**Robot vacuum cleaner that also mops**

**Who and why**
Households with hard floors and some rugs want daily cleaning without effort. Many low sofas and beds shut out today's tall robots. This one cleans under them and looks after itself at a station.

**Volume**
- 50,000 a year.

**Size and mass**
- Drives under furniture 90 mm off the floor and between legs 350 mm apart.
- Turns on the spot within 400 mm, soft brushes aside.
- At most 3.5 kg dry.

**Cleaning**
- Carries 50 g of dirt and 70 mL of water.
- 4 kPa of suction.
- Sweeps into square room corners.
- Wet parts rise 8 mm on carpet.
- Travels at 0.25 m/s or more.

**Energy**
- 14.4 V battery, at most 70 W in full cleaning.
- 45 minutes at full power; recharged in 8 hours.

**Home conditions**
- Crosses 20 mm door sills.
- Stops at stairs and finds its own way round obstacles.
- Survives a 90 N knock on the nose and a hand leaning with 100 N on the top, 30 mm ahead of centre.
- Dust, hair and splashes everywhere. The user clears hair from whatever turns on the floor, without tools.

**Safety**
- The 12 mm test finger of IEC 60335-1 must not reach the fan, with all user-removable parts out.

**Station (exists; the robot backs in)**
- Charging pins: 24 V, 60 mm apart, 58 mm above the floor.
- Water filler: on the centre line, 62 mm above the floor.
- Dirt suction: from below, on the centre line, 108 mm ahead of the robot's rearmost point.

# The design

**What the numbers ask for**

Loaded, the robot weighs about 3.1 kg, or 31 N, on two driven wheels and a caster. With the mass near the centre, each wheel takes about 13 N and the caster about 5, less what the mop pads and main brush carry. The leaning hand is far worse. With the wheel axis 15 mm behind centre and the trailing caster touching 113 mm ahead, 100 N at 30 mm ahead puts 100 × 45/128 = 35 N more on the caster and 32 N on each wheel. I design for about 45 N at every support. The 90 N knock must end on solid stops, not on switches.

**Seeing without a tower**

A spinning range finder on the roof sees all round. But a 65 mm wheel under its arch, a deck and a cover already bring the body to 78.9 mm, and a 15 mm turret would make 94. So a solid-state range finder, camera and lamp look out through one window in the nose. They stand on the chassis, and the bumper moves round them.

**Who gets which space**

Front to rear lie the caster, battery, main brush, bin, then fan and mops. The bin sits over the station's suction point and lifts out upward; a rear drawer would collide with the fan and mop drives. Dirt rises from the brush through a 50 × 13 mm throat, enters through the floor of the bin's nose and falls 40 mm behind it, so it can't run back. The water tank and main board lie over the battery bay and brush well, with a drip wall between them.

**Reaching the corner**

With the bumper against both walls, a corner is 62 mm from a side brush standing out at the right front, but 86 mm from one tucked inside the body. The bristles reach 71 mm. A fixed brush inside would miss, and one fixed outside would catch on furniture. So the brush rides on an arm that swings 45°. The swing motor pulls the arm in positively but pushes it out through a torsion spring, so a knock folds it and the gears feel only the spring.

**Mopping and lifting**

A dragged cloth rubs only at travel speed. Two 110 mm discs at about 200 rpm rub at over 1 m/s at their rims. Each hangs by a magnet on a hexagonal spindle; a spring presses it down and a crank lifts it. The crank's 4.5 mm radius gives 9 mm of stroke, less 1 mm of float: 8 mm of lift.

**Brush and wheels follow the floor**

The 38 mm roller lies in a deck hinged 46 mm ahead of it, which floats 4.8 mm up and 2 mm down; a silicone bellows joins it to the bin. Each wheel's gearbox is also its swing arm, 55.9 mm long, and lets the wheel drop 28 mm. The motor lies on the pivot, so it barely moves.

**Torque, axis by axis**

Motor torque constants come from voltage over no-load speed; I take 0.9 efficiency per gear stage.

- Wheels: carpet drag and the brushes need about 7.5 N, or 0.12 N·m a wheel. The 55.5:1 gearbox gives 0.2 N·m at about 100 rpm, which is 0.34 m/s. Stalled at 1.6 A it would give 1.4 N·m and some 63 MPa at the last gear's teeth, near acetal's yield. The driver therefore limits current to 0.7 A: 0.6 N·m and 28 MPa.
- Mops: 3 N × 0.8 friction × 37 mm = 0.09 N·m. The same gearbox with a faster motor stalls at 0.86.
- Mop lift: 3.2 N × 4.5 mm = 0.014 N·m, against 0.05 from the small gear motor.
- Main roller: a 4.2:1 toothed belt gives 0.05 N·m at about 1,100 rpm. A ball bearing carries each end.
- Side brush: 24.6:1 gives 0.38 N·m stalled, for a running load of a few hundredths.
- Arm swing: 0.05 × 4 × 0.9 = 0.18 N·m, against an estimated 0.14 from the fully wound spring.

**Materials and how they are made**

At 50,000 a year, moulds pay for nearly every shape. Shells, chassis and deck are PC-ABS, tough enough for knocks, with walls of about 2 mm, 0.6° of draft and rounded wall roots. Mould halves that meet sideways do so on faces leaning 3°. Gear cases are glass-filled nylon for stiff shaft spacing. One case design serves both wheels and both mops, so four go into each robot. In the wheel and mop gearboxes the gears are acetal, with a nylon second gear between them so that unlike plastics run together. Motor pinions of 11 teeth on a 2 mm shaft are metal injection moulded in stainless steel. The optics and lift brackets are stamped from 1 mm galvanised strip; axles and spindles are cut from drawn hexagon bar.

**Bought parts**

Six motors share one 370 size in three windings. Three identical geared motors lift the mops and swing the arm. The 35 W blower comes with its driver. Battery, pump, sensors, bearings and screws are catalogue items.

**Wires and hoses**

The main board's plugs stand along its edges, except the battery's, which hangs below over an opening for finger and thumb. The optics plug into the vision computer beside them. Pitch and pin count keep unlike supplies apart. Leads to the wheels, brush deck and side arm have slack at the pivots. The mop motors are wired opposite ways, so the discs counter-rotate. Hoses run from the rear filler to the tank, through the pump, to a nozzle over each pad; a relief valve drains overfilling through the floor.

**Building and looking after it**

Wheel modules, mop drives, side arm and brush deck are built separately. Floor sensors go into the chassis first, then the modules, fan, tank and board. Bumper strip, optics and bumper follow. The deck comes in from below and its motor is plugged in while the board is open; then the top closes. The battery then goes in from below, behind a cover with six screws, and the parts that the user can remove come last. The user unclips the brush guard, pulls out the caster, pulls off the mop discs and lifts out the bin. The side brush has one screw.

**Check against the brief**

Height 78.9 mm and width 303 mm: met. Turning: met, 353 mm with the arm out, 333 mm with it in. Mass: met, at an estimated 3.0 kg.

Water: missed. The tank holds about 70 mL only when brimful, and some 7 mL of that lie below the pump's spigot, so only 63 mL can reach the pads. It must grow to about 80 mL; the gaps beside it are too small for that and full of leads, so where the room comes from has to be worked out. Dirt: 0.16 L holds 50 g if it packs to 0.31 g/mL. Fluff will not, so to be tested. Suction of 4 kPa: to be tested with the bought fan. Corners: met by geometry, at the right front only. Lift: exactly 8 mm as drawn, with nothing over for tolerances, so the crank's radius must grow by half of what they add up to. Speed: met at 0.34 m/s, and at about 0.27 with the battery down to 12 V.

Power: the fan takes 35 W, and the other drives and electronics about 30 before the motors' idle losses. That leaves little under 70 W; to be tested. Running time: 14.4 V × 4.8 Ah = 69 Wh, or 59 minutes at 70 W when new: met. Charging: 4.8 Ah at 1 A takes 5 hours plus the tail: met.

Sills: missed. The ramps on caster and brush guard suit about 12 mm, not 20. They must be reshaped to ride up 20 mm, and the bumper's lower edge raised clear of the sill, which would otherwise press its switches; the heights have to be worked out, and may cost room above the caster. Whether the tyres grip well enough to climb so high an edge is to be tested. Stairs: six floor sensors, two of them 64 mm ahead of the wheels' contact; to be tested on dark floors. Finding a way round obstacles, and withstanding dust, hair and splashes: to be tested.

Knock: not shown yet. After 3 mm the bumper meets two 4.9 mm posts. If one takes all 90 N, 2.4 mm above its root, it sees 19 MPa, or 37 if the slot bears only at its top, 4.7 mm up. PC-ABS yields at about 50, but the posts' roots are sharp corners; they must be rounded, and the peak stress there worked out. At the nose, between the posts, the bumper can bend only 0.5 mm more before it meets the edge of the chassis floor. Leaning hand: a post under the top passes it to the battery bay at 100 N/9.1 mm² = 11 MPa, but the bay's roof is only 1.8 mm thick over a 39 mm span. Clamped at its edges, it would see about 54 MPa under the post, roughly where PC-ABS yields, so it needs ribs or more thickness, and then a test.

Test finger: met. Three bars across the fan's eye would leave room for a 10.3 mm circle, which stops the finger's 12 mm shank but not its tapered tip, and the impeller turns 4.5 mm below them. So four bars and a cross-bar leave slots only 4 mm wide. The tip has a 2 mm radius and widens behind it, so it sinks less than 2 mm into a slot, while the impeller is 1.6 + 4.5 = 6.1 mm below the bars' tops. The bars cover about a quarter of the eye; their cost in suction has to be measured. Their tops lie 0.2 to 0.5 mm below the duct's sloping floor, where the core that draws out forward can't form them; they must be raised flush with it, which only keeps the finger further off. Tool-free cleaning: missed for the side brush, whose screw needs a driver, and for the drive wheels, which the user can't take out. The brush must snap on and pull off by hand; how tightly it must grip its 5 mm post, so that rugs can't pull it off and fingers can, has to be found by trial. The wheels need a hand-released catch; their wells leave only 1 mm to draw them sideways off their axles, so another way out has to be worked out. Station positions: met, with the contacts 60 mm apart and 58 mm up, the filler port 62 mm up, and the 12 mm long suction opening centred within 1 mm of its place.

Two compromises remain. The pads reach 11 mm outside the round body at the rear quarters, where no bumper guards them, and they leave a 2 mm unwiped strip between them.

**Trouble with sills, hair, water, mop lift and strength**

The model that follows has none of the changes called for above to the tank, the ramps and bumper edge, the lift's crank, the bumper's posts, the battery bay's roof, the side brush's fastening and the wheels' catch. All of them hold up its release, as the brief asks for each. Nor are the fan's bars raised yet, as their mould needs.

design.py (build123d, millimetres) builds the pieces and their assembly, and ends with product, the parts list, where each made piece names the folder of its shop programs. Part 1 of 5:

FILE: design.py
"""Slim robot vacuum and mop. The nose points to -y; left and right are the robot's own, so its left is +x."""
from math import acos, atan2, cos, degrees, dist, hypot, pi, radians, sin, sqrt, tan

from build123d import *


LEFT, RIGHT = 1, -1
SIDES = (LEFT, RIGHT)
ACROSS, FACING = Plane.YZ, Plane.XZ  # sketch planes seen from the left (heights are x) and from the front (heights are -y)

# Mouldings
DRAFT, WALL, THIN = 0.6, 2.0, 1.8
SHUT, ROOT_R = 3, THIN / 2  # the lean of faces where a mould's halves meet, and the radius of inside corners between walls
LEAN, SHUT_LEAN = tan(radians(DRAFT)), tan(radians(SHUT))
BOSS_D, PILOT_D, CLEAR_D = 5.0, 1.75, 2.4  # for 2.2 tapping screws
BIG_PILOT_D, BIG_CLEAR_D = 2.3, 3.2  # for 2.9 tapping screws
HEAD_ROOM_D, GATE_ROOM = 4.6, 0.7

# Body
R, HEIGHT = 151.5, 78.9
BELLY_Z, FLOOR_Z, FLOOR_TOP, SEAM_Z = 8, 17, 19, 22.3
DECK_Z, DECK_TOP, PANEL_TOP = 72.6, 74.8, 77
BELLY_R, BELLY_EDGE_R, FLOOR_R, DECK_R, PANEL_R = 118, 142, 142, 134.5, 139
DISH_FLAT_R, DISH_R = 113, 45  # the bottom cover's inside
BUMPER_END, REAR_START, BUMP = 100, 102.5, 3
TOWERS, TOWER_TOP = [(40, -108), (85, -61), (85, 49), (84, 112)], 58  # each on both sides
TOP_POST, POST_HOLE_D = (0, -49), 5  # through the main board
PANEL_SCREWS, DIMPLE_Z = [(22, -116), (104, -40)], 69  # each on both sides
LID_MAGNETS, MAGNET_Z, MAGNET_SEAT_D = [(-120, 44), (120, 44), (0, 127)], 72.2, 6.15
COVER_SCREWS = [(-48, -76), (48, -76), (-87, -42), (87, -42), (-113, 53), (113, 53)]
SCOOP, SCOOP_Z = (-13, 13, 134.5, 146.5), 70.4  # a fingertip gets under the lid here
BUTTON_X, BUTTON_Y, BUTTON_D, BUTTON_FOOT, SURROUND_R = 14, -69, 21, 73.2, 13
KEY_TRAVEL, KEY_PLAY, PLUNGER_Z = 0.5, 0.45, 1.5  # the play keeps the tolerances of board and top off the switch

# Bumper
RECESS = dict(half=60, flat=42.5, depth=4, low=30, high=74.5, corner=9)
FLANK_RECESS, FLANK_ANGLE = dict(half=41, flat=16, depth=1, low=30, high=73, corner=9), -83
WINDOW_W, WINDOW_H, WINDOW_Z, WINDOW_CORNER = 86, 41.5, 51.75, 5.5
WINDOW_PLAY, FLANGE_PLAY = 1, 0.7  # of the moving bumper round the bezel and under the top panel
FLANK_W, FLANK_H, FLANK_Z = 24, 34, 49
NOTCH_ANGLE, NOTCH_TOP, NOTCH_HALF, FRAME_WIDTH, FRAME_TOP = -51.4, 33, 25.3, 3.6, 39
STRIP_Z, STRIP_R = 17.3, 143.5
STRIP_SCREW_R, STRIP_SEAT_Z, STRIP_BOSS_TOP = 146.9, 20.6, 29.5
STRIP_SCREWS = (-69, -35, -19, 19, 48, 77)  # degrees from the nose
GUIDE_X, GUIDE_Y, GUIDE_D, GUIDE_TOP, TAB_END, TAB_TOP = 54, -124, 5, 24, -116, 21  # guide posts and tabs
SPRING_Z, BUMPER_SPRING_L = 20.8, 12
SWITCH_L, SWITCH_T, SWITCH_HOLES, BUMPER_SWITCH = 12.8, 5.8, [(-3.25, 1.5), (3.25, 1.5)], (66.5, -109)
LEVER_PIVOT, LEVER_SWING = (5, -2.3), 16.3

# Optics
BEZEL_R, BEZEL_BACK, BEZEL_SCREWS = 145, -128, [(38.4, 13), (38.4, -13)]
PANE_W, PANE_H, PANE_Z, PANE_LINE_Z, PANE_T = 72, 34.4, 53.1, 59.7, 1.4
LENS_X, LAMP_Z, CAMERA_Z, LENS_D = -29, 62.4, 46.5, 9
LIDAR_X, LIDAR_SCREW_GAP, RECEIVER = 7, 36, (-20.3, 54.5)
OPTICS_FOOT, OPTICS_FOOT_Z = (29, -119.6), 29

# Caster
CASTER_Y, TRAIL, CASTER_R, CASTER_W = -118, 5, 9, 20.2
CASTER_ROOF, CASTER_BOSS_TOP, STEM_D, STEM_Z = 26.5, 34.5, 4, 20.8
RING_CONE_Z, RING_CONE_D = 34, 4.8  # the cone on top of the stem's bore closes the grip ring as the caster is pulled
GROOVE_D, GROOVE_W, GROOVE_Z = 3.2, 0.65, RING_CONE_Z + 0.1 - STEM_Z
RING_WIRE, RING_D, CASTER_HUB_D, CUP_Z, CUP_RAMP = 0.45, 4.5, 6, 4.7, 30  # grip ring, hub and ramp

# Gearbox of the wheels and mops: module, pinion and wheel of each stage
STAGES = ((0.6, 11, 40), (0.7, 11, 42), (0.8, 11, 44))
SHIFT, BACKLASH = 0.3, 0.2  # in modules
SHAFTS = [sum(m * (a + b) / 2 for m, a, b in STAGES[:k]) for k in range(4)]
GEAR_PINS, OUTPUT = [(u, 0) for u in SHAFTS[1:3]], (SHAFTS[3], 0)
CASE_ROOM, CASE_TOP, CASE_MOTOR_R, CASE_OUTPUT_R = 10.4, 12.2, 14.8, 20.8
BRACKET_SCREWS = [(32, 19), (32, -19)]
CASE_SCREWS = [(-11, 0), *BRACKET_SCREWS, (78, 0)]
PINION_W, MOTOR_SHAFT, MOTOR_FLAT = 5, 2, 1.5
MOTOR_TABS, MOTOR_TAB_Z = 18, 32.2  # between a motor's two solder tabs, and the height of their eyes
GEAR_GATE_R, ARM_GATE_R = 3.3, 2.9  # on the pinions' ends, outside the bosses that they run on
PIN_DEPTH, PIN_SEAT_D, PIN_STRAY, HEX, MOTOR_SCREWS = 2.8, 2.04, 0.2, 5, [(0, 8.5), (0, -8.5)]
PIN_ROOM = 0.6  # between a pin, pressed home in the case, and the floor of its seat in the cover

# Wheels
WHEEL_D, WHEEL_W, WHEEL_X, WHEEL_Y, TREADS = 65, 18, 96, 15, 20
AXLE_Z, AXLE_L = WHEEL_D / 2, 31.5
PIVOT_Z, CASE_X, DROP = 42, 127.4, 33
PIVOT_Y = WHEEL_Y - sqrt(OUTPUT[0] ** 2 - (PIVOT_Z - AXLE_Z) ** 2)
SLOPE = degrees(atan2(PIVOT_Z - AXLE_Z, WHEEL_Y - PIVOT_Y))
LUG_R, LUG_LEAN, LUG_W, PEG_D, ANCHOR = 23, 15, 8, 4.6, (122.5, 6)
WELL_IN, WELL_OUT, WELL_FRONT, WELL_REAR, WELL_NOSE, WELL_GAP = 92.8, 133.6, -57.6, 51, -46, 113
HOOD_ROOF, HOOD_SCREWS, DROP_SWITCH = 58.2, [(98, -60), (136, 8), (124, 53.4)], (120, -48.6)
SLEEVE_D, MOTOR_SEAT_D, SHOULDER_R, STUB_D = 28.2, 24.8, 15.1, 6

# Side arm and brush
HUB, ARM_WAY, SWING = (-114.5, -102), 209, 45
ARM_STAGE = (0.6, 11, 32)  # three times
ARM_STEP = ARM_STAGE[0] * (ARM_STAGE[1] + ARM_STAGE[2]) / 2
ARM_FACES, ARM_GEAR_GAP, ARM_GEAR_TOP = (1.6, 2, 3.9), 0.3, 29.2  # the wheels of the three stages widen with their torque
ARM_PINS, ARM_TIP = [(ARM_STEP, 0), (2 * ARM_STEP, 0)], (3 * ARM_STEP, 0)
ARM_PIN_L, ARM_PIN_FEET, ARM_PIN_ROOM = 10, (20.2, 19.8), 0.3  # the first is pressed home in the tray, the second in the cover; each has room at its other end
ARM_PIVOT = (HUB[0] - ARM_TIP[0] * cos(radians(ARM_WAY)), HUB[1] - ARM_TIP[0] * sin(radians(ARM_WAY)))
ARM_Z, ARM_SEAM, ARM_TOP, ARM_WALL, ARM_ROOT_R, ARM_TIP_R = 19.3, 23, 31.2, 1.5, 14.3, 12
ARM_EARS, ARM_TAIL = [(2.5 * ARM_STEP, 10.8), (2.5 * ARM_STEP, -10.8)], (-10.8, 0)
SWING_STAGE, SWING_WAY = (0.8, 11, 44), -45
SWING_POSTS, SWING_PLATE_Z, SECTOR_Z, SECTOR_T = [(-52, -88), (-84, -106.5)], 40.8, 35.6, 3.6
ARM_SPRING, ARM_SPRING_Z = dict(r=16.6, wire=1.1, pitch=1.2, bend=1.7, leg=2.6), 31.9
SPRING_POST_R, SPRING_POST_D, SECTOR_POST, KEY_WAY, KEY_HALF = 19.4, 3, 35, -50, 6
STOP_LUG_R, STOP_LUG_WAY, STOP_LUG_D = 22.6, 42.6, 3.2  # the sector's lug meets a post of the chassis when the arm is out
ARM_MAGNET, HALL_Z, HALL_D, HALL_L = (25, -6.2), 33.5, 5, 12
BRUSH_ARMS, BRUSH_ARM_R, TUFT_WAY, TUFT_L = (-39, 36, 111), 35, -45, 42  # from the line of the side arm; all three to one side, so that hair slides off

# Main brush
ROLLER_D, ROLLER_HALF, ROLLER_Z, FINS, FIN_TWIST, CORE_HEX, DRIVE_HEX = 38, 75.6, 19, 4, 60, 12, 8.5
SLEEVE_L, PEG_L = 74, 4.2  # with the guard off, the roller slides off its drive peg and drops out
CHAMBER_R, CHAMBER_X, CHAMBER_Z = 20.5, 79, 5
DECK_END, DECK_PIVOT_Y, DECK_ARM_X = CHAMBER_X + THIN, -46, 73.5
FLOAT, SINK_BY = 6, 2.5  # degrees: the roller lies on the floor, and follows it 4.8 up and 2 down
DECK_OPENING, FRONT_WALL_X, DECK_GATE = (-27.5, 26.3), 78.7, (0, -5)
THROAT_W, THROAT_H, THROAT_Y, SPOUT_TOP, SPOUT_WALL = 50, 13, 14, 43.6, 1.65  # the throat rises from the rear wall of the chamber
SEAT, SEAT_TOP, FOLDS, FOLD_DEPTH, BELLOWS_WALL = (-31.8, 31.8, -2.6, 29.2), 56.6, 3, 3.6, 0.6  # of the bellows
HOOK_X, LEDGE, LEAF_ROOT, RAMP_Y, RAMP_ANGLE, GUARD_FRONT = 44, 1.5, 19, -15.5, 28, -26.5
FLANGE_ROOM = 0.8  # the belt cover bulges over the motor pulley's flange
BRUSH_MOTOR, BELT_SCREWS = (-8, 53.7), [(12.9, 39.9), (-20.7, 32.2)]  # as (y, z)
MOTOR_TURN = degrees(atan2(BRUSH_MOTOR[1] - ROLLER_Z, BRUSH_MOTOR[0]))  # its screws stand to each side of the belt
BELT_PITCH, PULLEY_TEETH, BELT_X, BELT_CASE_END = 1.5, (12, 50), 83.9, 88.8
PULLEY_R = [n * BELT_PITCH / (2 * pi) - 0.2 for n in PULLEY_TEETH]

# Mops
MOP, MOP_WAY, PAD_D, LIFT = (56, 92), 157, 110, 8
MOP_FACE_Z, MOP_SCREWS, NOZZLE = 21, [(22, 21.5), (22, -21.5)], (72, 118)
LIFT_FACE_U, CRANK_Z, MOP_FLOAT, STOP_PIN_R = 39.5, 58.7, 1, 8.6  # the pad can follow the floor down by its float
CRANK_R, CRANK_PIN_D = (LIFT + MOP_FLOAT) / 2, 3
COLLAR_Z, COLLAR_H = CRANK_Z - CRANK_R + CRANK_PIN_D / 2 + MOP_FLOAT, 3.5
SPINDLE_Z, CLIP_AT, CLIP_D, CLIP_T, CLIP_GROOVE = 3.2, 6.1, 4, 0.7, 0.75  # DIN 6799 4
CLIP_HEIGHTS = (CLIP_AT, COLLAR_Z + COLLAR_H - SPINDLE_Z)
SPINDLE_L, SPRING_ROOM_Z, GEAR_TOP, GEAR_HEX = CLIP_HEIGHTS[1] + CLIP_GROOVE + 1.8, 5.5, 19, 8.5
DRIVER_Z, DRIVER_TOP, DRIVER_R, KEYS, KEY_W, SPIDER_Z = 36.6, 51.5, (8.3, 10.3), 3, 4, 41.3  # the keys slide at 9.3 from the axis
N20_SCREWS = [(4.5, 0), (-4.5, 0)]

# Bin, fan and water
BIN_CORNERS = [(-60, 32), (60, 32), (60, 58), (36, 72), (-36, 72), (-60, 58)]
NOSE_HALF, NOSE_Y, NOSE_Z = 31.5, 1.1, SEAT_TOP + 1.9  # the bin reaches forward over the bellows, and is filled from above
BIN_TOP, BIN_WALL, BIN_WELL_TOP, EMPTYING_Y, OUTLET_Z = 72.4, 1.8, 63, 43, 57
FLAP_MAGNET, WEDGE_X, LID_PAD, BIN_GATE = (0, 54), 48, (20, 26), (21, 52)
LATCH_X, LATCH_Y, LATCH_Z, TAB_Z, TAB_OUT, SKIRT_IN = 61, 46, 65.4, 57, 4, 3
INLET_SWING, FLAP_SWING = 40, 60
FILTER_Y, FILTER_T, FILTER_H, FILTER_OPENING = 64, 8.9, 48.4, (58, 39)
RAIL_CORNER, RAIL_TOP = (34.1, 59.5), 69
FAN, FAN_D, FAN_Z, FAN_H, FAN_EYE, EXHAUST_X, VENTS = (0, 104.5), 56, 21, 24, 24, 19, 5
EYE_BARS, EYE_BAR_W, EYE_BAR_H = (-7.5, -2.5, 2.5, 7.5), 1, 1.6  # the finger guard in the fan duct: slots 4 wide, and a cross-bar
DUCT_Z, DUCT_TOP, DUCT_FRONT, DUCT_SCREWS = 47, 68, 73.3, [(-31, 79), (31, 79), (-14, 136)]
TANK_CORNERS = [(-86, -31), (40, -31), (40, -5.6), (-35, -5.6), (-35, 26), (-86, 26)]
TANK_Z, TANK_TOP, TANK_WALL, TANK_REAR, TANK_SEAT_Z = 52, 70.2, 1.5, TANK_CORNERS[-1][1], 66.5
TANK_SCREWS = [(-62, -36), (37.5, -0.6), (-89.5, 29.5)]
BARBS = {"refill": (-67.5, 56), "suction": (-76.5, 56), "overflow": (-72, 66)}  # as (x, z)
RELIEF, RELIEF_TOP, LEVEL_SENSOR, LEVEL_H = (-70, 56), 24, (-48, 27.4), 16
PUMP, PUMP_PORTS, VALVE_Z, CONTACT, CONTACT_Z = (-44, 126), [(-2, -7), (-7, 2), (6, -3)], 62, (30, 137), 66
PUMP_Z, PUMP_FLANGE_Z, PUMP_EARS, VENT = 19.3, 20, [(13.7, 4.7), (-13.7, -4.7)], (28, -18)
PUMP_POSTS = [(PUMP[0] + x, PUMP[1] + y) for x, y in PUMP_EARS]

# Battery, board and sensors
BAY, BAY_TOP, PACK = (-69, 69, -70.5, DECK_OPENING[0]), 51.5, (132, 38, 38)
PACK_PLUG, PACK_PITCH, PLUG_L, PLUG_HATCH = (-14.5, -82), 3.96, 16.5, (45, 22.5)  # JST VH, under the board, over an opening for finger and thumb
BOARD, BOARD_Z, BOARD_T = (-46, 78, -101, -35), 56, 1.6
BOARD_SCREWS = [(x, y) for x in (-41, 18, 73) for y in (-96,)] + [(x, -39) for x in (-41, 18, 63)]
# Plugs that fit one another have the same supply on the same pins, or none: the lift and swing motors take Molex PicoBlade 1.25, all else JST ZH 1.5, PH 2 or XH 2.5
SOCKET_ROWS = [  # first corner, heading, and each socket's name, pitch and pins
    ((-41.5, -92), 90, [("side brush", 2, 2)]),
    ((-41.5, -68.2), 90, [("wall sensor", 1.5, 4), ("right wheel", 2, 6)]),
    ((-36, -39.5), 0, [("right drop", 1.5, 2), ("right rear cliff", 1.5, 3), ("right mop", 2, 2), ("right lift", 1.25, 2), ("pump", 2, 2), ("level", 1.5, 3), ("right dock", 1.5, 3)]),
    ((21, -39.5), 0, [("charge", 2, 3), ("fan", 2.5, 4), ("left rear cliff", 1.5, 3), ("roller", 2, 2)]),
    ((73.5, -92), 90, [("speaker", 1.5, 2), ("left mop", 2, 2), ("left lift", 1.25, 2), ("left drop", 1.5, 2), ("left wheel", 2, 6)]),
    ((-36, -96.5), 0, [("right wheel cliff", 1.5, 3), ("arm sensor", 1.5, 3), ("swing", 1.25, 2), ("right bumper", 1.5, 2), ("front cliff", 1.5, 3), ("carpet", 1.5, 3)]),
    ((23, -96.5), 0, [("vision", 2, 4), ("left front cliff", 1.5, 3), ("left bumper", 1.5, 2), ("left wheel cliff", 1.5, 3), ("left dock", 1.5, 3)])]
VISION, VISION_Z, VISION_SCREWS, SINK = (-33, 33, -124, -103.5), 38, [(-26, -107), (26, -107)], (-19, 5, -123, -105)
VISION_SOCKETS = {"lidar": (12, -117), "camera": (-30.5, -118), "lamp": (-26.5, -114), "receiver": (-22.5, -118)}  # keyed, 1 mm pitch
CLIFF_L, CLIFF_W, CLIFF_H = 12, 9, 7
CLIFFS = [(-31, -128), (56, -93), (76, 35), (-76, 35), (103.5, -49), (-103.5, -49)]  # the first looks through the opening beside the caster, the last two ahead of the tyres
REAR_RECEIVER, RECEIVER_SEAT_Y = (19, 62), 146.4  # as (x, z), one on each side of the refill port
CARPET_SENSOR, SPEAKER, WALL_SENSOR, WALL_SENSOR_EAR = (24, -83), (84, -80), (-136, -18), 13
SPEAKER_SLOTS = [(x, -77.5) for x in (77, 80.5, 84)]
WALL_SENSOR_POSTS = [(WALL_SENSOR[0], WALL_SENSOR[1] + way * WALL_SENSOR_EAR) for way in (-1, 1)]

# Stampings: thickness, foot (x0, x1, y0), its holes (d, x, y), the flange's tabs (x0, x1, length) and holes (d, x, height above the bend)
LIFT_BRACKET = dict(t=1, foot=(-23, 23, -12), holes=[(CLEAR_D, v, u - LIFT_FACE_U + 1) for u, v in BRACKET_SCREWS] + [(5.4, 0, SHAFTS[2] - LIFT_FACE_U + 1)],
                    tabs=[(-8, 8, 36.5)], tab_holes=[(d, x, CRANK_Z - MOP_FACE_Z - CASE_TOP - 2 + z) for d, x, z in [(4.2, 0, 0), (3, 0, STOP_PIN_R)] + [(1.8, *p) for p in N20_SCREWS]])
CONTACT_STRIP = dict(t=0.5, foot=(-6, 6, -10), holes=[(CLEAR_D, 0, -6)], tabs=[(-4.5, 4.5, 12)], tab_holes=[])
BEZEL_UP = WINDOW_Z - OPTICS_FOOT_Z - 2
OPTICS_BRACKET = dict(t=1, foot=(-42, 42, -41), tabs=[(x - 6, x + 6, 11) for x in (-OPTICS_FOOT[0], OPTICS_FOOT[0])],
                      holes=[(CLEAR_D, s * x, -BEZEL_UP - z) for x, z in BEZEL_SCREWS for s in SIDES] + [(2.2, LIDAR_X + s * LIDAR_SCREW_GAP / 2, -BEZEL_UP) for s in SIDES]
                      + [(8, LIDAR_X, -BEZEL_UP), (3, RECEIVER[0], OPTICS_FOOT_Z + 2 - RECEIVER[1])] + [(5, LENS_X, OPTICS_FOOT_Z + 2 - z) for z in (LAMP_Z, CAMERA_Z)],
                      tab_holes=[(CLEAR_D, s * OPTICS_FOOT[0], OPTICS_FOOT[1] - BEZEL_BACK - 2) for s in SIDES])


# ------------------------------------------------------------------ sketches and features
def polar(r, angle, about=(0, 0)):
    return about[0] + r * cos(radians(angle)), about[1] + r * sin(radians(angle))


def round_nose(r, angle):
    """A place on the body, by its angle from the nose; + is toward +x."""
    return polar(r, angle - 90)


def both_sides(places):
    return [(side * x, y) for x, y in places for side in (-1, 1)]


def disc(d, at=(0, 0)):
    with BuildSketch(mode=Mode.PRIVATE) as sketch:
        with Locations(at):
            Circle(d / 2)
    return sketch.face()


def poly(points, r=0, only=None):
    """A polygon with all its corners rounded by r, or only those with the given numbers."""
    clockwise = sum(a[0] * b[1] - b[0] * a[1] for a, b in zip(points, [*points[1:], points[0]])) < 0
    with BuildSketch(mode=Mode.PRIVATE) as sketch:
        add(Face(Wire.make_polygon(points[::-1] if clockwise else points)))
        if r:
            fillet([sketch.vertices().sort_by_distance(points[k])[0] for k in only] if only else sketch.vertices(), r)
    return sketch.face()


def rect(x0, x1, y0, y1, r=0):
    return poly([(x0, y0), (x1, y0), (x1, y1), (x0, y1)], r)


def plate(w, h, at=(0, 0), r=0):
    return rect(at[0] - w / 2, at[0] + w / 2, at[1] - h / 2, at[1] + h / 2, r)


def hexagon(across_flats):
    return poly([polar(across_flats / sqrt(3), 60 * k) for k in range(6)])


def grown(sketch, by):
    return Face(sketch.outer_wire().offset_2d(by)) if by else sketch


def link(a, ra, b, rb=None):
    """The outline round two circles."""
    rb = rb or ra
    way, spread = degrees(atan2(b[1] - a[1], b[0] - a[0])), degrees(acos((ra - rb) / dist(a, b)))
    p, q, s, t = polar(ra, way + spread, a), polar(ra, way - spread, a), polar(rb, way - spread, b), polar(rb, way + spread, b)
    with BuildSketch(mode=Mode.PRIVATE) as sketch:
        with BuildLine():
            ThreePointArc(p, polar(ra, way + 180, a), q)
            Line(q, s)
            ThreePointArc(s, polar(rb, way, b), t)
            Line(t, p)
        make_face()
    return sketch.face()


def bar(a, b, width):
    way = degrees(atan2(b[1] - a[1], b[0] - a[0]))
    return poly([polar(width / 2, way + turn, end) for end, turn in ((a, 90), (a, -90), (b, -90), (b, 90))])


def sector(r0, r1, a0, a1, about=(0, 0)):
    with BuildSketch(mode=Mode.PRIVATE) as sketch:
        with BuildLine():
            ThreePointArc(*[polar(r1, a, about) for a in (a0, (a0 + a1) / 2, a1)])
            Line(polar(r1, a1, about), polar(r0, a1, about))
            if r0:
                ThreePointArc(*[polar(r0, a, about) for a in (a1, (a0 + a1) / 2, a0)])
            Line(polar(r0, a0, about), polar(r1, a0, about))
        make_face()
    return sketch.face()


def merged(*faces, less=(), within=None):
    with BuildSketch(mode=Mode.PRIVATE) as sketch:
        add(faces)
        if less:
            add(less, mode=Mode.SUBTRACT)
        if within:
            add(within, mode=Mode.INTERSECT)
    return sketch.faces().sort_by(SortBy.AREA)[-1]


def dee(d, over_flat):
    """A shaft or bore with one flat."""
    return merged(disc(d), less=[rect(over_flat - d / 2, d, -d, d)])


def teeth(module, count, phase=0.0):
    """A 20 degree involute spur gear with a tooth at phase; pinions are shifted out and wheels in by the same amount."""
    shift = SHIFT if count < 17 else -SHIFT
    pitch = module * count / 2
    base, root, tip = pitch * cos(radians(20)), pitch - module * (1.2 - shift), pitch + module * (0.9 + shift)
    involute = lambda r: sqrt(max((r / base) ** 2 - 1, 0)) - acos(min(base / r, 1))
    half = lambda r: degrees((pi / 2 + 2 * shift * tan(radians(20)) - BACKLASH / 2) / count + involute(pitch) - involute(r))
    radii = (root, (max(root, base) + tip) / 2, tip)
    edges = []
    for k in range(count):
        a = phase + 360 * k / count
        rise, fall = [polar(r, a - half(r)) for r in radii], [polar(r, a + half(r)) for r in radii[::-1]]
        edges += [Edge.make_three_point_arc(*rise), Edge.make_line(rise[-1], fall[0]), Edge.make_three_point_arc(*fall),
                  Edge.make_line(fall[-1], polar(root, a + 360 / count - half(root)))]
    return Face(Wire(edges))


def prism(sketch, z0, z1, draft=DRAFT, on=Plane.XY, r=0):
    """The sketch drawn from z0 to z1 along the plane's normal, narrowing toward z1 by the draft, and rounded there by r."""
    face = sketch if sketch.normal_at().Z > 0 else -sketch
    solid = extrude(face, abs(z1 - z0), dir=(0, 0, 1), taper=draft, mode=Mode.PRIVATE).solid()
    if r:
        solid = solid.fillet(r, solid.faces().sort_by(Axis.Z)[-1].edges())
    return (solid if z1 > z0 else solid.mirror(Plane.XY)).moved(on.offset(z0).location)


def spun(profile, at=(0, 0), on=Plane.XY, start=0, arc=360):
    """A profile of (radius, height) points, or a sketch of it, turned about the plane's normal."""
    face = profile if isinstance(profile, Face) else poly(profile)
    solid = revolve(face.moved(Plane.XZ.location), Axis.Z, arc, mode=Mode.PRIVATE).solid()
    return solid.moved(on.location * Location((*at, 0), start))


def pad(sketches, z0, z1, draft=DRAFT, on=Plane.XY, mode=Mode.ADD, r=0):
    add([prism(s, z0, z1, draft, on, r) for s in (sketches if isinstance(sketches, list) else [sketches])], mode=mode)


def pocket(sketches, z0, z1, draft=DRAFT, on=Plane.XY, r=0):
    """Cut from the mouth z0 to the floor z1, which meets the sides in a radius r."""
    pad(sketches, z0, z1, draft, on, Mode.SUBTRACT, r)


def roots(solid, z, way=1):
    """The inside corners round all that stands on a floor at z, or with way -1 hangs from a roof there."""
    return [e for e in solid.edges().filter_by_position(Axis.Z, z - 0.01, z + 0.01) if solid.distance_to(e @ 0.5 + Vector(0, 0, 0.2 * way)) < 0.05]


def rooted(wall, z, floor=None, r=ROOT_R, way=1):
    """A wall or post with a fillet round its root at z, as far as the floor's plan reaches."""
    both = wall.fuse(prism(disc(4 * R), z - way, z, 0)).solids()[0]
    foot = both.fillet(r, roots(both, z, way)).intersect(prism(floor or disc(3 * R), z, z + 2 * r * way, 0))
    return wall.fuse(*foot.solids()).solids()[0]


def bosses(places, z0, z1, d=BOSS_D, draft=DRAFT, on=Plane.XY):
    """Round posts, d across at their free end z1."""
    pad([disc(d + 2 * abs(z1 - z0) * tan(radians(draft)), p) for p in places], z0, z1, draft, on)


def holes(places, z0, z1, d=CLEAR_D, draft=0, on=Plane.XY):
    pocket([disc(d, p) for p in places], z0, z1, draft, on)


def turn(profile, at=(0, 0), on=Plane.XY, mode=Mode.ADD):
    add(spun(profile, at, on), mode=mode)


def pilot(at, z0, z1, d=PILOT_D, on=Plane.XY):
    """A cored hole with a lead-in at the mouth z0."""
    way = 1 if z1 > z0 else -1
    return spun([(0, z0), (d / 2 + 0.3, z0), (d / 2 + 0.02, z0 + way * 0.3), (d / 2 + 0.02 - abs(z1 - z0) * LEAN, z1), (0, z1)], at, on)


def pilots(places, z0, z1, d=PILOT_D, on=Plane.XY):
    add([pilot(p, z0, z1, d, on) for p in places], mode=Mode.SUBTRACT)


def seats(places, z0, z1, d, on=Plane.XY):
    """Parallel bores for pins, bushes and bearings, with a lead-in at the mouth z0."""
    way = 1 if z1 > z0 else -1
    add([spun([(0, z0), (d / 2 + 0.3, z0), (d / 2, z0 + way * 0.3), (d / 2, z1), (0, z1)], p, on) for p in places], mode=Mode.SUBTRACT)


def hex_socket(across_flats, z0, z1):
    """A hexagonal socket with a lead-in at the mouth z0."""
    pocket(hexagon(across_flats), z0, z1, 0)
    pocket(hexagon(across_flats + 0.6), z0, z0 + (0.5 if z1 > z0 else -0.5), 35)


def spokes(count, r0, r1, width=1.0):
    return [bar(polar(r0, 360 * k / count), polar(r1, 360 * k / count), width) for k in range(count)]


def bays(count, hub_d, rim_d, spoke, r):
    """The spaces between a wheel's spokes, with round corners."""
    bay = merged(sector(hub_d / 2, rim_d / 2, 0, 360 / count), less=spokes(count, 0, rim_d, spoke)[:2])
    return [bay.fillet_2d(r, bay.vertices()).rotate(Axis.Z, 360 * k / count) for k in range(count)]


def common(a, b):
    return a.intersect(b).solids()[0]


def rod(d, at, h0, h1, on):
    return prism(disc(d, at), h0, h1, 0, on)


def flipped(sketch, side):
    return sketch if side == LEFT else sketch.mirror(Plane.YZ)


def on_plan(place, points):
    """Where points of a piece's own plan lie in the robot's."""
    return [((place * Pos(*p)).position.X, (place * Pos(*p)).position.Y) for p in points]


# ------------------------------------------------------------------ where the modules stand
def wheel_frame(side):
    """Of a wheel's gearbox: x from the pivot to the axle, z inboard."""
    return Plane((side * CASE_X, PIVOT_Y, PIVOT_Z), (0, cos(radians(SLOPE)), -sin(radians(SLOPE))), (-side, 0, 0)).location


def mop_frame(side):
    """Of a mop's gearbox: x from the motor to the spindle, z up."""
    return Location((side * MOP[0], MOP[1], MOP_FACE_Z), 90 + side * (MOP_WAY - 90)) * Pos(-OUTPUT[0], 0, 0)


ARM_FRAME = Location((*ARM_PIVOT, 0), ARM_WAY)
HUB_IN = polar(ARM_TIP[0], ARM_WAY - SWING, ARM_PIVOT)
SWING_MOTOR = polar(SWING_STAGE[0] * (SWING_STAGE[1] + SWING_STAGE[2]) / 2, SWING_WAY, ARM_PIVOT)
STRIP_PLACES = [round_nose(STRIP_SCREW_R, a) for a in STRIP_SCREWS]
NOTCH_PLANE, FLANK_PLANE = FACING.rotated((0, 0, NOTCH_ANGLE)), FACING.rotated((0, 0, FLANK_ANGLE))
CASTER = (0, CASTER_Y)
HALL = on_plan(ARM_FRAME, [ARM_MAGNET])[0]


# ------------------------------------------------------------------ bumper and top
def rim_section(inner_r, flange_top):
    """The side wall, its rim and the slope that runs in under the top."""
    top_r, foot = R - (HEIGHT - SEAM_Z) * LEAN, SEAM_Z + 0.1
    return [(R, foot), (top_r, HEIGHT - 0.4), (top_r - 0.4, HEIGHT), (R - WALL, HEIGHT), (142.5, flange_top), (inner_r + 0.1, flange_top),
            (inner_r, DECK_Z), (143.2, DECK_Z), (top_r - WALL, 76.2), (R - WALL, foot)]


def side_wall(inner_r, flange_top):
    """Rounded in the groove under its rim, where a knock would crack it."""
    return poly(rim_section(inner_r, flange_top), 0.6, only=[-2])


def rear_wedge(angle):
    return poly([(0, 0), round_nose(2 * R, angle), (2 * R, 2 * R), (-2 * R, 2 * R), round_nose(2 * R, -angle)])


def end_bevels(angle, way, z):
    """A side wall ends at an angle from the nose, at the height z, and faces the rear (way 1) or the front. The inner corner of each end
    is bevelled toward its foot, so that the mould's halves can meet on a slant."""
    *_, (groove_r, groove_z), (inner_r, foot) = rim_section(DECK_R, DECK_TOP)
    corner = lambda r, height, back=0: Vector(*polar(way * ((z - height) * LEAN - back), angle, round_nose(r, angle)), height)
    a, b, c = corner(R - 0.04, foot), corner(inner_r, foot, 1), corner(groove_r + 1.5 * LEAN, groove_z - 1.5)
    on = Plane(a, z_dir=(c - a).cross(b - a) * -way)
    bevel = prism(grown(poly([tuple(on.to_local_coords(p))[:2] for p in (a, b, c)]), 0.1), 0, 2, 0, on)
    return [bevel, bevel.mirror(Plane.YZ)]


def recess_floor(size, inset=0):
    """All that lies behind the floor of a recess at the nose: an arc, and a facet to each side."""
    r = R - size["depth"]
    inner, outer = Vector(size["flat"], -sqrt(r ** 2 - size["flat"] ** 2)), Vector(size["half"], -sqrt(R ** 2 - size["half"] ** 2))
    end = outer + (outer - inner).normalized() * 12
    with BuildSketch(mode=Mode.PRIVATE) as sketch:
        with BuildLine():
            ThreePointArc((-inner.X, inner.Y), (0, -r), inner)
            Polyline(inner, end, (end.X, -60), (-end.X, -60), (-end.X, end.Y), (-inner.X, inner.Y))
        make_face()
    return prism(grown(sketch.face(), -inset), SEAM_Z, HEIGHT + 1)


def recess(size, angle=0):
    """What a recess takes out of the bumper's face."""
    flare, middle = 30 * tan(radians(12)), (size["low"] + size["high"]) / 2
    mouth = plate(2 * (size["half"] + flare + 2.5), size["high"] - size["low"] + 2 * flare, (0, middle), size["corner"] + flare)
    return prism(mouth, R + 28, R - 20, 12, FACING).cut(recess_floor(size)).solids().sort_by(SortBy.VOLUME)[-1].rotate(Axis.Z, angle)


def recess_backing(size, angle=0):
    under_rim = spun([(130, size["low"] - 2), (R - 1.2, size["low"] - 2), (R - 1.4, 77.5), (143, 73.6), (130, 73.6)])
    patch = common(under_rim, prism(rect(-size["half"] - 8, size["half"] + 8, -2 * R, 0), 0, HEIGHT, 0))
    return patch.cut(recess_floor(size, WALL)).solids().sort_by(SortBy.VOLUME)[-1].rotate(Axis.Z, angle)


def front_window():
    return prism(plate(WINDOW_W + 0.8, WINDOW_H + 0.8, (0, WINDOW_Z), WINDOW_CORNER + 0.4), R + 28, R - 14, DRAFT, FACING)


def flank_window():
    flare = 20 * tan(radians(10))
    return prism(plate(FLANK_W + 2 * flare, FLANK_H + 2 * flare, (0, FLANK_Z), 4 + flare), R + 19, R - 6, 10, FLANK_PLANE)


def notch():
    """The side arm's way through the bumper."""
    half = NOTCH_HALF
    return prism(poly([(-half - 2.3, 0), (half + 5, 0), (half - 1, NOTCH_TOP), (-half + 0.2, NOTCH_TOP)], 3.2), R + 20, R - 20, 0, NOTCH_PLANE)


def arm_sweep():
    """What the arm's band needs at the notch's rear edge as it swings in."""
    reach = ARM_TIP[0] + ARM_TIP_R + 2.6
    ways = (ARM_WAY - SWING - 4, ARM_WAY - 25)
    wedge = poly([polar(r, a, ARM_PIVOT) for r, a in ((40, ways[0]), (60, ways[0]), (60, ways[1]), (40, ways[1]))])
    return common(prism(disc(2 * reach, ARM_PIVOT), STRIP_Z - 1, NOTCH_TOP - 3.5, SHUT), prism(wedge, STRIP_Z - 1, NOTCH_TOP, SHUT))


def notch_frame(more=0):
    """The strip rises round the notch, and runs out into the seam on both sides."""
    half, foot = NOTCH_HALF + FRAME_WIDTH, SEAM_Z - 0.5
    outline = [(-half - 13, 0), (half + 14, 0), (half + 14, foot), (half + 1.7, foot), (half - 1, FRAME_TOP), (-half + 1, FRAME_TOP), (-half - 0.1, foot), (-half - 13, foot)]
    return prism(grown(poly(outline, 6), more), R + 20, R - 20, 0, NOTCH_PLANE)


def boss_pad(angle):
    return bar(round_nose(143.4, angle), round_nose(R - 1.4, angle), 6.4)


def make_bumper():
    with BuildPart() as part:
        turn(side_wall(PANEL_R - 1, DECK_TOP - FLANGE_PLAY))
        add([recess_backing(RECESS), recess_backing(FLANK_RECESS, FLANK_ANGLE)])
        pocket(rear_wedge(BUMPER_END), HEIGHT + 1, SEAM_Z - 1)
        add([recess(RECESS), recess(FLANK_RECESS, FLANK_ANGLE)], mode=Mode.SUBTRACT)
        add([front_window(), flank_window(), notch_frame(0.2), *end_bevels(BUMPER_END, 1, HEIGHT + 1)], mode=Mode.SUBTRACT)
        # screw bosses, with a flat pad over each for its lifter
        pad([link(p, 2.4, round_nose(R - 3.2, a), 2.45) for p, a in zip(STRIP_PLACES, STRIP_SCREWS)], STRIP_BOSS_TOP, SEAM_Z)
        add([common(prism(boss_pad(a), HEIGHT, DECK_Z), spun([(143, DECK_Z), (R, DECK_Z), (R, 78), (143, 73.8)])) for a in STRIP_SCREWS])
        pilots(STRIP_PLACES, SEAM_Z, STRIP_BOSS_TOP - 1.4)
    return part.part


def lower_edge(inner_r, foot):
    """The chamfered lower edge of the body, under the seam."""
    return [(inner_r, foot), (144.5, foot), (R - 0.2, 20.2), (R - 0.2, SEAM_Z), (R - WALL - 0.2, SEAM_Z), (R - WALL - 0.3, 21.3), (144, FLOOR_TOP), (inner_r, FLOOR_TOP)]


def guide_slots(more=0):
    """The left one guides; the right one is wider, so that the posts' spacing may stray."""
    return [link((side * GUIDE_X, GUIDE_Y - play), GUIDE_D / 2 + play + more, (side * GUIDE_X, GUIDE_Y - BUMP + play)) for side, play in zip(SIDES, (0.1, 0.45))]


def make_bumper_strip():
    with BuildPart() as part:
        turn(lower_edge(STRIP_R, STRIP_Z))
        pocket(rear_wedge(BUMPER_END), SEAM_Z + 1, STRIP_Z - 1)
        add(common(spun([(R - WALL - 0.3, 21), (R - 0.2, 21), (R - 0.2, SEAM_Z), (R - 0.45, FRAME_TOP + 1), (R - WALL - 0.05, FRAME_TOP + 1)]), notch_frame()))
        add([notch(), arm_sweep()], mode=Mode.SUBTRACT)
        pocket(poly([round_nose(r, a) for r, a in ((130, -34), (R - 2.9, -40.5), (R - 2.9, -61.5), (R - 4.2, -64.5), (130, -68))]), SEAM_Z, STRIP_Z - 1)
        add([common(prism(disc(6.9, p), FLOOR_Z, SEAM_Z), spun([(STRIP_R, 18.4), (145, 18.4), (R - 1, 21), (R - 1, SEAM_Z), (STRIP_R, SEAM_Z)])) for p in STRIP_PLACES])
        # tabs that ride on the chassis floor: a guide slot, a spring peg and a switch finger at the front
        tabs = [poly([(48, TAB_END), (71, TAB_END), (71, -127), (48, -137.4)]), rect(139.9, 145.6, -4, 4)]
        pad([flipped(t, side) for t in tabs for side in SIDES], FLOOR_TOP + 0.1, TAB_TOP)
        add([prism(flipped(t, side), FLOOR_TOP - 0.5, FLOOR_TOP + 0.1, 0).cut(rod(2 * STRIP_R, (0, 0), 0, R, Plane.XY)) for t in tabs for side in SIDES])
        pad([flipped(rect(48, 71, TAB_END - THIN, TAB_END), side) for side in SIDES], TAB_TOP - 0.5, 25.5)
        pad([plate(3.4, 4, (side * GUIDE_X, TAB_END + 1)) for side in SIDES], FLOOR_TOP + 0.1, SPRING_Z + 1.7)
        pad(guide_slots(1.6), TAB_TOP, GUIDE_TOP - 0.3)  # the washers on the guide posts hold the bumper down by these
        pocket(guide_slots(), FLOOR_TOP, GUIDE_TOP)
        holes(STRIP_PLACES, FLOOR_Z, STRIP_SEAT_Z, HEAD_ROOM_D, DRAFT)
        holes(STRIP_PLACES, STRIP_SEAT_Z, SEAM_Z)
    return part.part


def make_flank_pane():
    """Passes the wall sensor's light."""
    with BuildPart() as part:
        pad(plate(FLANK_W - 0.3, FLANK_H - 0.3, r=3.85), 0, -1.2, 10)
    return part.part


def rear_openings():
    """Exhaust vents, the windows of contacts and dock receivers, and the refill port."""
    vents = [plate(2.4, 15, (EXHAUST_X + 3.8 * (k - (VENTS - 1) / 2), FAN_Z + 13), 0.9) for k in range(VENTS)]
    windows = [plate(8, 8, (side * CONTACT[0], CONTACT_Z - 8), 1.5) for side in SIDES] + [disc(4.4, p) for p in both_sides([REAR_RECEIVER])]
    return [prism(s, -R - 30, -R + 7, 0, FACING) for s in [*vents, *windows, disc(8.3, (0, VALVE_Z))]]


def make_top_frame():
    towers, dimples, buttons = both_sides(TOWERS), both_sides(PANEL_SCREWS), both_sides([(BUTTON_X, BUTTON_Y)])
    with BuildPart() as part:
        turn(side_wall(DECK_R - 2, DECK_TOP))
        pad(rear_wedge(REAR_START), SEAM_Z, HEIGHT + 1, mode=Mode.INTERSECT)
        add(end_bevels(REAR_START, -1, SEAM_Z), mode=Mode.SUBTRACT)
        pad(disc(2 * DECK_R), DECK_Z, DECK_TOP)
        pad([flipped(bar((96, y), (DECK_R - 6, y), 1.2), side) for y in (-3, 27) for side in SIDES], DECK_Z, DECK_Z - 2)
        pad(bar((-33, -3), (31, -3), 1.2), DECK_Z, DECK_Z - 2)
        bosses([TOP_POST], DECK_Z, BAY_TOP + 0.3, 3.4)  # takes a hand's weight down to the battery bay
        bosses(towers, DECK_Z, TOWER_TOP, 6)
        pilots(towers, TOWER_TOP, TOWER_TOP + 9, BIG_PILOT_D)
        holes(towers, DECK_TOP, TOWER_TOP + 10.5, 3, DRAFT)
        bosses(dimples, DECK_Z, DIMPLE_Z - 1.6, 9)
        holes(dimples, DECK_TOP, DIMPLE_Z, 5.8, DRAFT)
        holes(dimples, DIMPLE_Z, DIMPLE_Z - 2)
        bosses(LID_MAGNETS, DECK_Z, MAGNET_Z - 3.3, 12)
        holes(LID_MAGNETS, DECK_TOP, MAGNET_Z, 9, DRAFT)
        seats(LID_MAGNETS, MAGNET_Z, MAGNET_Z - 2, MAGNET_SEAT_D)
        bosses(buttons, DECK_Z, 70.8, BUTTON_D + 6)
        holes(buttons, DECK_TOP, 72.4, BUTTON_D + 3.6, DRAFT)
        seats(buttons, 72.4, 70, 3.5)
        bosses(both_sides([CONTACT]), DECK_Z, CONTACT_Z)
        pilots(both_sides([CONTACT]), CONTACT_Z, DECK_Z + 0.4)
        under_rim = spun([(125, 50), (R - 1.2, 50), (R - 1.2, 77.5), (143, 73.6), (125, 73.6)])
        seats_for_receivers = [prism(rect(x - 3.8, x + 3.8, RECEIVER_SEAT_Y, R), HEIGHT, z - 5) for x, z in both_sides([REAR_RECEIVER])]
        add([common(s, under_rim) for s in [*seats_for_receivers, prism(grown(rect(*SCOOP, 4), 1.6), HEIGHT, SCOOP_Z - 1.6)]])
        pocket(rect(*SCOOP, 4), HEIGHT, SCOOP_Z)
        pocket([bin_top(0.7), latch_ears(0.7, TAB_OUT), plate(2 * WEDGE_X + 6, 4, (0, BIN_CORNERS[0][1] + 0.6))], DECK_TOP, DECK_Z - 3)
        add(rear_openings(), mode=Mode.SUBTRACT)
    return part.part


def top_half(way):
    """Half of the round top, with its rounded edge."""
    with BuildPart(mode=Mode.PRIVATE) as part:
        pad(disc(2 * PANEL_R), DECK_TOP, PANEL_TOP)
        fillet(part.edges().sort_by(Axis.Z)[-1], 1.2)
        pocket(rect(-R, R, *sorted((way * 0.25, -way * R))), PANEL_TOP, DECK_TOP - 1)
    return part.part


def surround_outline(more=0):
    return link((-BUTTON_X, BUTTON_Y), SURROUND_R + more, (BUTTON_X, BUTTON_Y))


def make_top_panel():
    with BuildPart() as part:
        add(top_half(-1))
        pocket(surround_outline(0.15), DECK_TOP, PANEL_TOP, 0)
        pocket(surround_outline(1.3 + GATE_ROOM), DECK_TOP, DECK_TOP + 1.05)
        bosses(both_sides(PANEL_SCREWS), DECK_TOP, DIMPLE_Z)
        pilots(both_sides(PANEL_SCREWS), DIMPLE_Z, DECK_TOP + 0.4)
    return part.part


def make_lid():
    with BuildPart() as part:
        add(top_half(1))
        bosses(LID_MAGNETS, DECK_TOP, MAGNET_Z, 8.6)  # they hold the magnets and locate the lid
        seats(LID_MAGNETS, MAGNET_Z, MAGNET_Z + 2, MAGNET_SEAT_D)
        pocket(disc(2 * SCOOP[1] + 20, (0, PANEL_R + SCOOP[1] + 7)), DECK_TOP, PANEL_TOP)  # over the scoop
    return part.part


def make_button_surround():
    with BuildPart() as part:
        pad(surround_outline(1.3), DECK_TOP, DECK_TOP + 1)
        pad(surround_outline(), DECK_TOP + 1, PANEL_TOP + 0.2)
        holes(both_sides([(BUTTON_X, BUTTON_Y)]), DECK_TOP, PANEL_TOP + 1, BUTTON_D + 0.4)
    return part.part


def make_button():
    r, switch_top, flange = BUTTON_D / 2, BOARD_Z + BOARD_T + 5, DECK_TOP - KEY_PLAY
    with BuildPart() as part:
        turn([(0, PANEL_TOP + 0.8), (r - 0.1, PANEL_TOP + 0.8), (r, flange), (r + 1.1, flange), (r + 1.1, BUTTON_FOOT), (r - 1.3, BUTTON_FOOT), (r - 1.4, 76), (0, 76)])
        fillet(part.edges().sort_by(Axis.Z)[-1], 0.8)
        bosses([(0, 0)], 76, switch_top, 3)  # stem
    return part.part


# ------------------------------------------------------------------ optics
def bezel_face(depth=0):
    """The cylinder on which the bezel's face lies, in the bezel's frame: z forward from its back, y up from its middle."""
    return rod(2 * (BEZEL_R - depth), (0, BEZEL_BACK), -R, R, Plane.XZ)


def pane_outline(more=0):
    return plate(PANE_W + 2 * more, PANE_H + 2 * more, (0, PANE_Z - WINDOW_Z), 3.5 + more)

def make_bezel():
    depth, face = BEZEL_R + BEZEL_BACK, plate(WINDOW_W - 2 * WINDOW_PLAY + 0.3, WINDOW_H - 2 * WINDOW_PLAY + 0.3, r=WINDOW_CORNER - WINDOW_PLAY)
    with BuildPart() as part:
        add(common(prism(face, 0, depth + 1), bezel_face()))
        chamfer(part.faces().filter_by(GeomType.CYLINDER).sort_by(SortBy.AREA)[-1].edges(), 0.4)  # leads the bumper's window on
        room = common(prism(grown(face, -1.6), 0, depth + 1), bezel_face(3.2))
        add(room.fillet(0.8, room.faces().filter_by(GeomType.CYLINDER).sort_by(SortBy.AREA)[-1].edges()), mode=Mode.SUBTRACT)
        rebate = merged(pane_outline(0.15), plate(2 * GATE_ROOM, 7, (PANE_W / 2, 0), 0.5))  # with room for the stub of the pane's gate
        add(prism(rebate, depth + 1, 5).cut(bezel_face(PANE_T + 0.4)), mode=Mode.SUBTRACT)
        pocket(pane_outline(-1.2), 5, depth + 1)
        pad([link((x, y), 2.3, (x + (1 if x > 0 else -1), y)) for x, y in both_sides(BEZEL_SCREWS)], 10.4, 0)
        pilots(both_sides(BEZEL_SCREWS), 0, 6.5)
    return part.part


def make_pane():
    line = PANE_LINE_Z - WINDOW_Z
    with BuildPart() as part:
        add(common(prism(pane_outline(-0.1), 5, 20, 0), bezel_face(0.4)).cut(bezel_face(PANE_T + 0.4)))
        add(prism(rect(-R, R, line - 0.3, line + 0.3), 5, 20, 0).cut(bezel_face(0.7)), mode=Mode.SUBTRACT)  # parts the laser's window from the receiver's
        holes([(LENS_X, z - WINDOW_Z) for z in (LAMP_Z, CAMERA_Z)], 5, 20, LENS_D + 0.2)
    return part.part


def stamping(t, foot, holes_in_foot, tabs, tab_holes):
    """A foot with tabs bent up along x; the bend begins at y = 0 and its inside radius is the thickness."""
    with BuildPart(mode=Mode.PRIVATE) as part:
        pad(rect(foot[0], foot[1], foot[2], -t), 0, t, 0)
        for x0, x1, length in tabs:
            pad(rect(x0, x1, -t, 0), 0, t, 0)
            pad(sector(t, 2 * t, -90, 0, (0, 2 * t)), x0, x1, 0, ACROSS)
            pad(merged(rect(x0, x1, 2 * t, 2 * t + length, 1), rect(x0, x1, 2 * t, 4 * t)), -t, -2 * t, 0, FACING)
        pocket([disc(d, (x, y)) for d, x, y in holes_in_foot], 0, t, 0)
        if tab_holes:
            pocket([disc(d, (x, 2 * t + s)) for d, x, s in tab_holes], -t, -2 * t, 0, FACING)
    return part.part


def make_optics_bracket():
    return stamping(*(OPTICS_BRACKET[k] for k in ("t", "foot", "holes", "tabs", "tab_holes")))


def make_lift_bracket():
    return stamping(*(LIFT_BRACKET[k] for k in ("t", "foot", "holes", "tabs", "tab_holes")))


def make_contact():
    return stamping(*(CONTACT_STRIP[k] for k in ("t", "foot", "holes", "tabs", "tab_holes")))


# ------------------------------------------------------------------ chassis and bottom cover
def bin_outline(more=0):
    return grown(poly(BIN_CORNERS, 5), more)


def bin_top(more=0, r=5):
    """The bin's rim, with the nose."""
    (x0, front), rest = BIN_CORNERS[0], BIN_CORNERS[1:]
    return grown(poly([(x0, front), (-NOSE_HALF, front), (-NOSE_HALF, NOSE_Y), (NOSE_HALF, NOSE_Y), (NOSE_HALF, front), *rest], r), more)


def latch_ears(more=0, tabs=0):
    return plate(2 * (LATCH_X + 1.3 + more + tabs), 13 + 2 * more, (0, LATCH_Y), 1)


def clipped_parts():
    """Middle, length and height of the sensors and switches that snap on to the floor."""
    return [(p, CLIFF_L, CLIFF_H) for p in CLIFFS] + [(p, SWITCH_L, SWITCH_T) for p in both_sides([BUMPER_SWITCH, DROP_SWITCH])]


def clip_taper(at):
    """The sides of the fingers, and of the core pins under their barbs."""
    return prism(plate(30, 4.5, at), FLOOR_Z, FLOOR_TOP + 12, SHUT)


def clips():
    """A finger with a barb at each end of each of them."""
    fingers = []
    for (x, y), length, height in clipped_parts():
        inner, top = length / 2 + 0.1, FLOOR_TOP + height + 0.15
        finger = [(inner + (top - FLOOR_TOP) * LEAN, FLOOR_TOP), (inner + 1.4, FLOOR_TOP), (inner + 1.15, top + 1.7), (inner + 0.2, top + 1.7), (inner - 0.68, top + 0.4), (inner - 0.7, top), (inner, top)]
        for way in (1, -1):
            fingers.append(common(prism(poly([(x + way * u, z) for u, z in finger]), -y - 3, -y + 3, 0, FACING), clip_taper((x, y))))
    return fingers


def clip_windows():
    """The core reaches each barb through the floor."""
    windows = []
    for (x, y), length, height in clipped_parts():
        inner, top = length / 2 + 0.1, FLOOR_TOP + height + 0.15
        pin = [(inner - 1.8, FLOOR_Z), (inner + (top - FLOOR_Z) * LEAN, FLOOR_Z), (inner, top), (inner - 1.8 + (top - FLOOR_Z) * SHUT_LEAN, top)]
        windows += [common(prism(poly([(x + way * u, z) for u, z in pin]), -y - 3, -y + 3, 0, FACING), clip_taper((x, y))) for way in (1, -1)]
    return windows


def arm_stops():
    """Two ribs that the side arm's flanks meet at the ends of its swing."""
    flank = degrees(acos((ARM_ROOT_R - ARM_TIP_R) / ARM_TIP[0]))
    normals = ((ARM_WAY + flank, -90), (ARM_WAY - SWING - flank, 90))
    return [bar(*[polar(17, normal + along, polar(ARM_ROOT_R + out, normal, ARM_PIVOT)) for out in (0, 5)], 2.4) for normal, along in normals]


def speaker_slots():
    return [plate(2, 10, p, 0.9) for p in SPEAKER_SLOTS]


TUNNEL_ROOF = FLOOR_Z + 4 / cos(radians(FLOAT)) + (DECK_OPENING[0] - DECK_PIVOT_Y) * tan(radians(FLOAT))  # stops the deck's arms
DECK_REST_Y = -33
DECK_REST_Z = FLOOR_Z - 4 / cos(radians(SINK_BY)) - (DECK_REST_Y + 0.8 - DECK_PIVOT_Y) * tan(radians(SINK_BY))


def tunnels():
    return [prism(rect(side * DECK_ARM_X - 2, side * DECK_ARM_X + 2, DECK_PIVOT_Y - 5, DECK_OPENING[0] + 2), FLOOR_Z, TUNNEL_ROOF) for side in SIDES]


def throat(more=0):
    return plate(THROAT_W + 2 * more, THROAT_H + 2 * more, (0, THROAT_Y), 4 + more)


def well_ends():
    """The brush well is open at its ends, and in front beside its wall; there the mould's halves meet on these leaning faces."""
    return prism(merged(rect(0.8 - WELL_IN, WELL_IN - 0.8, DECK_OPENING[0] + 0.8, R), rect(-FRONT_WALL_X, FRONT_WALL_X, -R, 0)), FLOOR_Z, BAY_TOP, SHUT)


def deck_room():
    """The brush well, which reaches back to the bin's well in the middle, and up to the bellows' seat."""
    return [common(prism(rect(-R, R, *DECK_OPENING), FLOOR_Z, BAY_TOP - THIN, r=ROOT_R), well_ends()), prism(rect(-57, 57, 0, SEAT[3], 2), FLOOR_Z, BAY_TOP - THIN, r=ROOT_R),
            prism(rect(*SEAT[:3], SEAT[3] - 0.5, 2), BAY_TOP - THIN - 1, SEAT_TOP - THIN)]


def floor_posts():
    """Screw posts on the chassis floor, by the height of their tops."""
    return {OPTICS_FOOT_Z: both_sides([OPTICS_FOOT]), SWING_PLATE_Z: SWING_POSTS, PIVOT_Z: both_sides(HOOD_SCREWS) + WALL_SENSOR_POSTS,
            VISION_Z: VISION_SCREWS, PUMP_Z + PUMP_FLANGE_Z: PUMP_POSTS, DUCT_Z: DUCT_SCREWS, BOARD_Z: BOARD_SCREWS[:3], TANK_SEAT_Z: TANK_SCREWS[2:]}
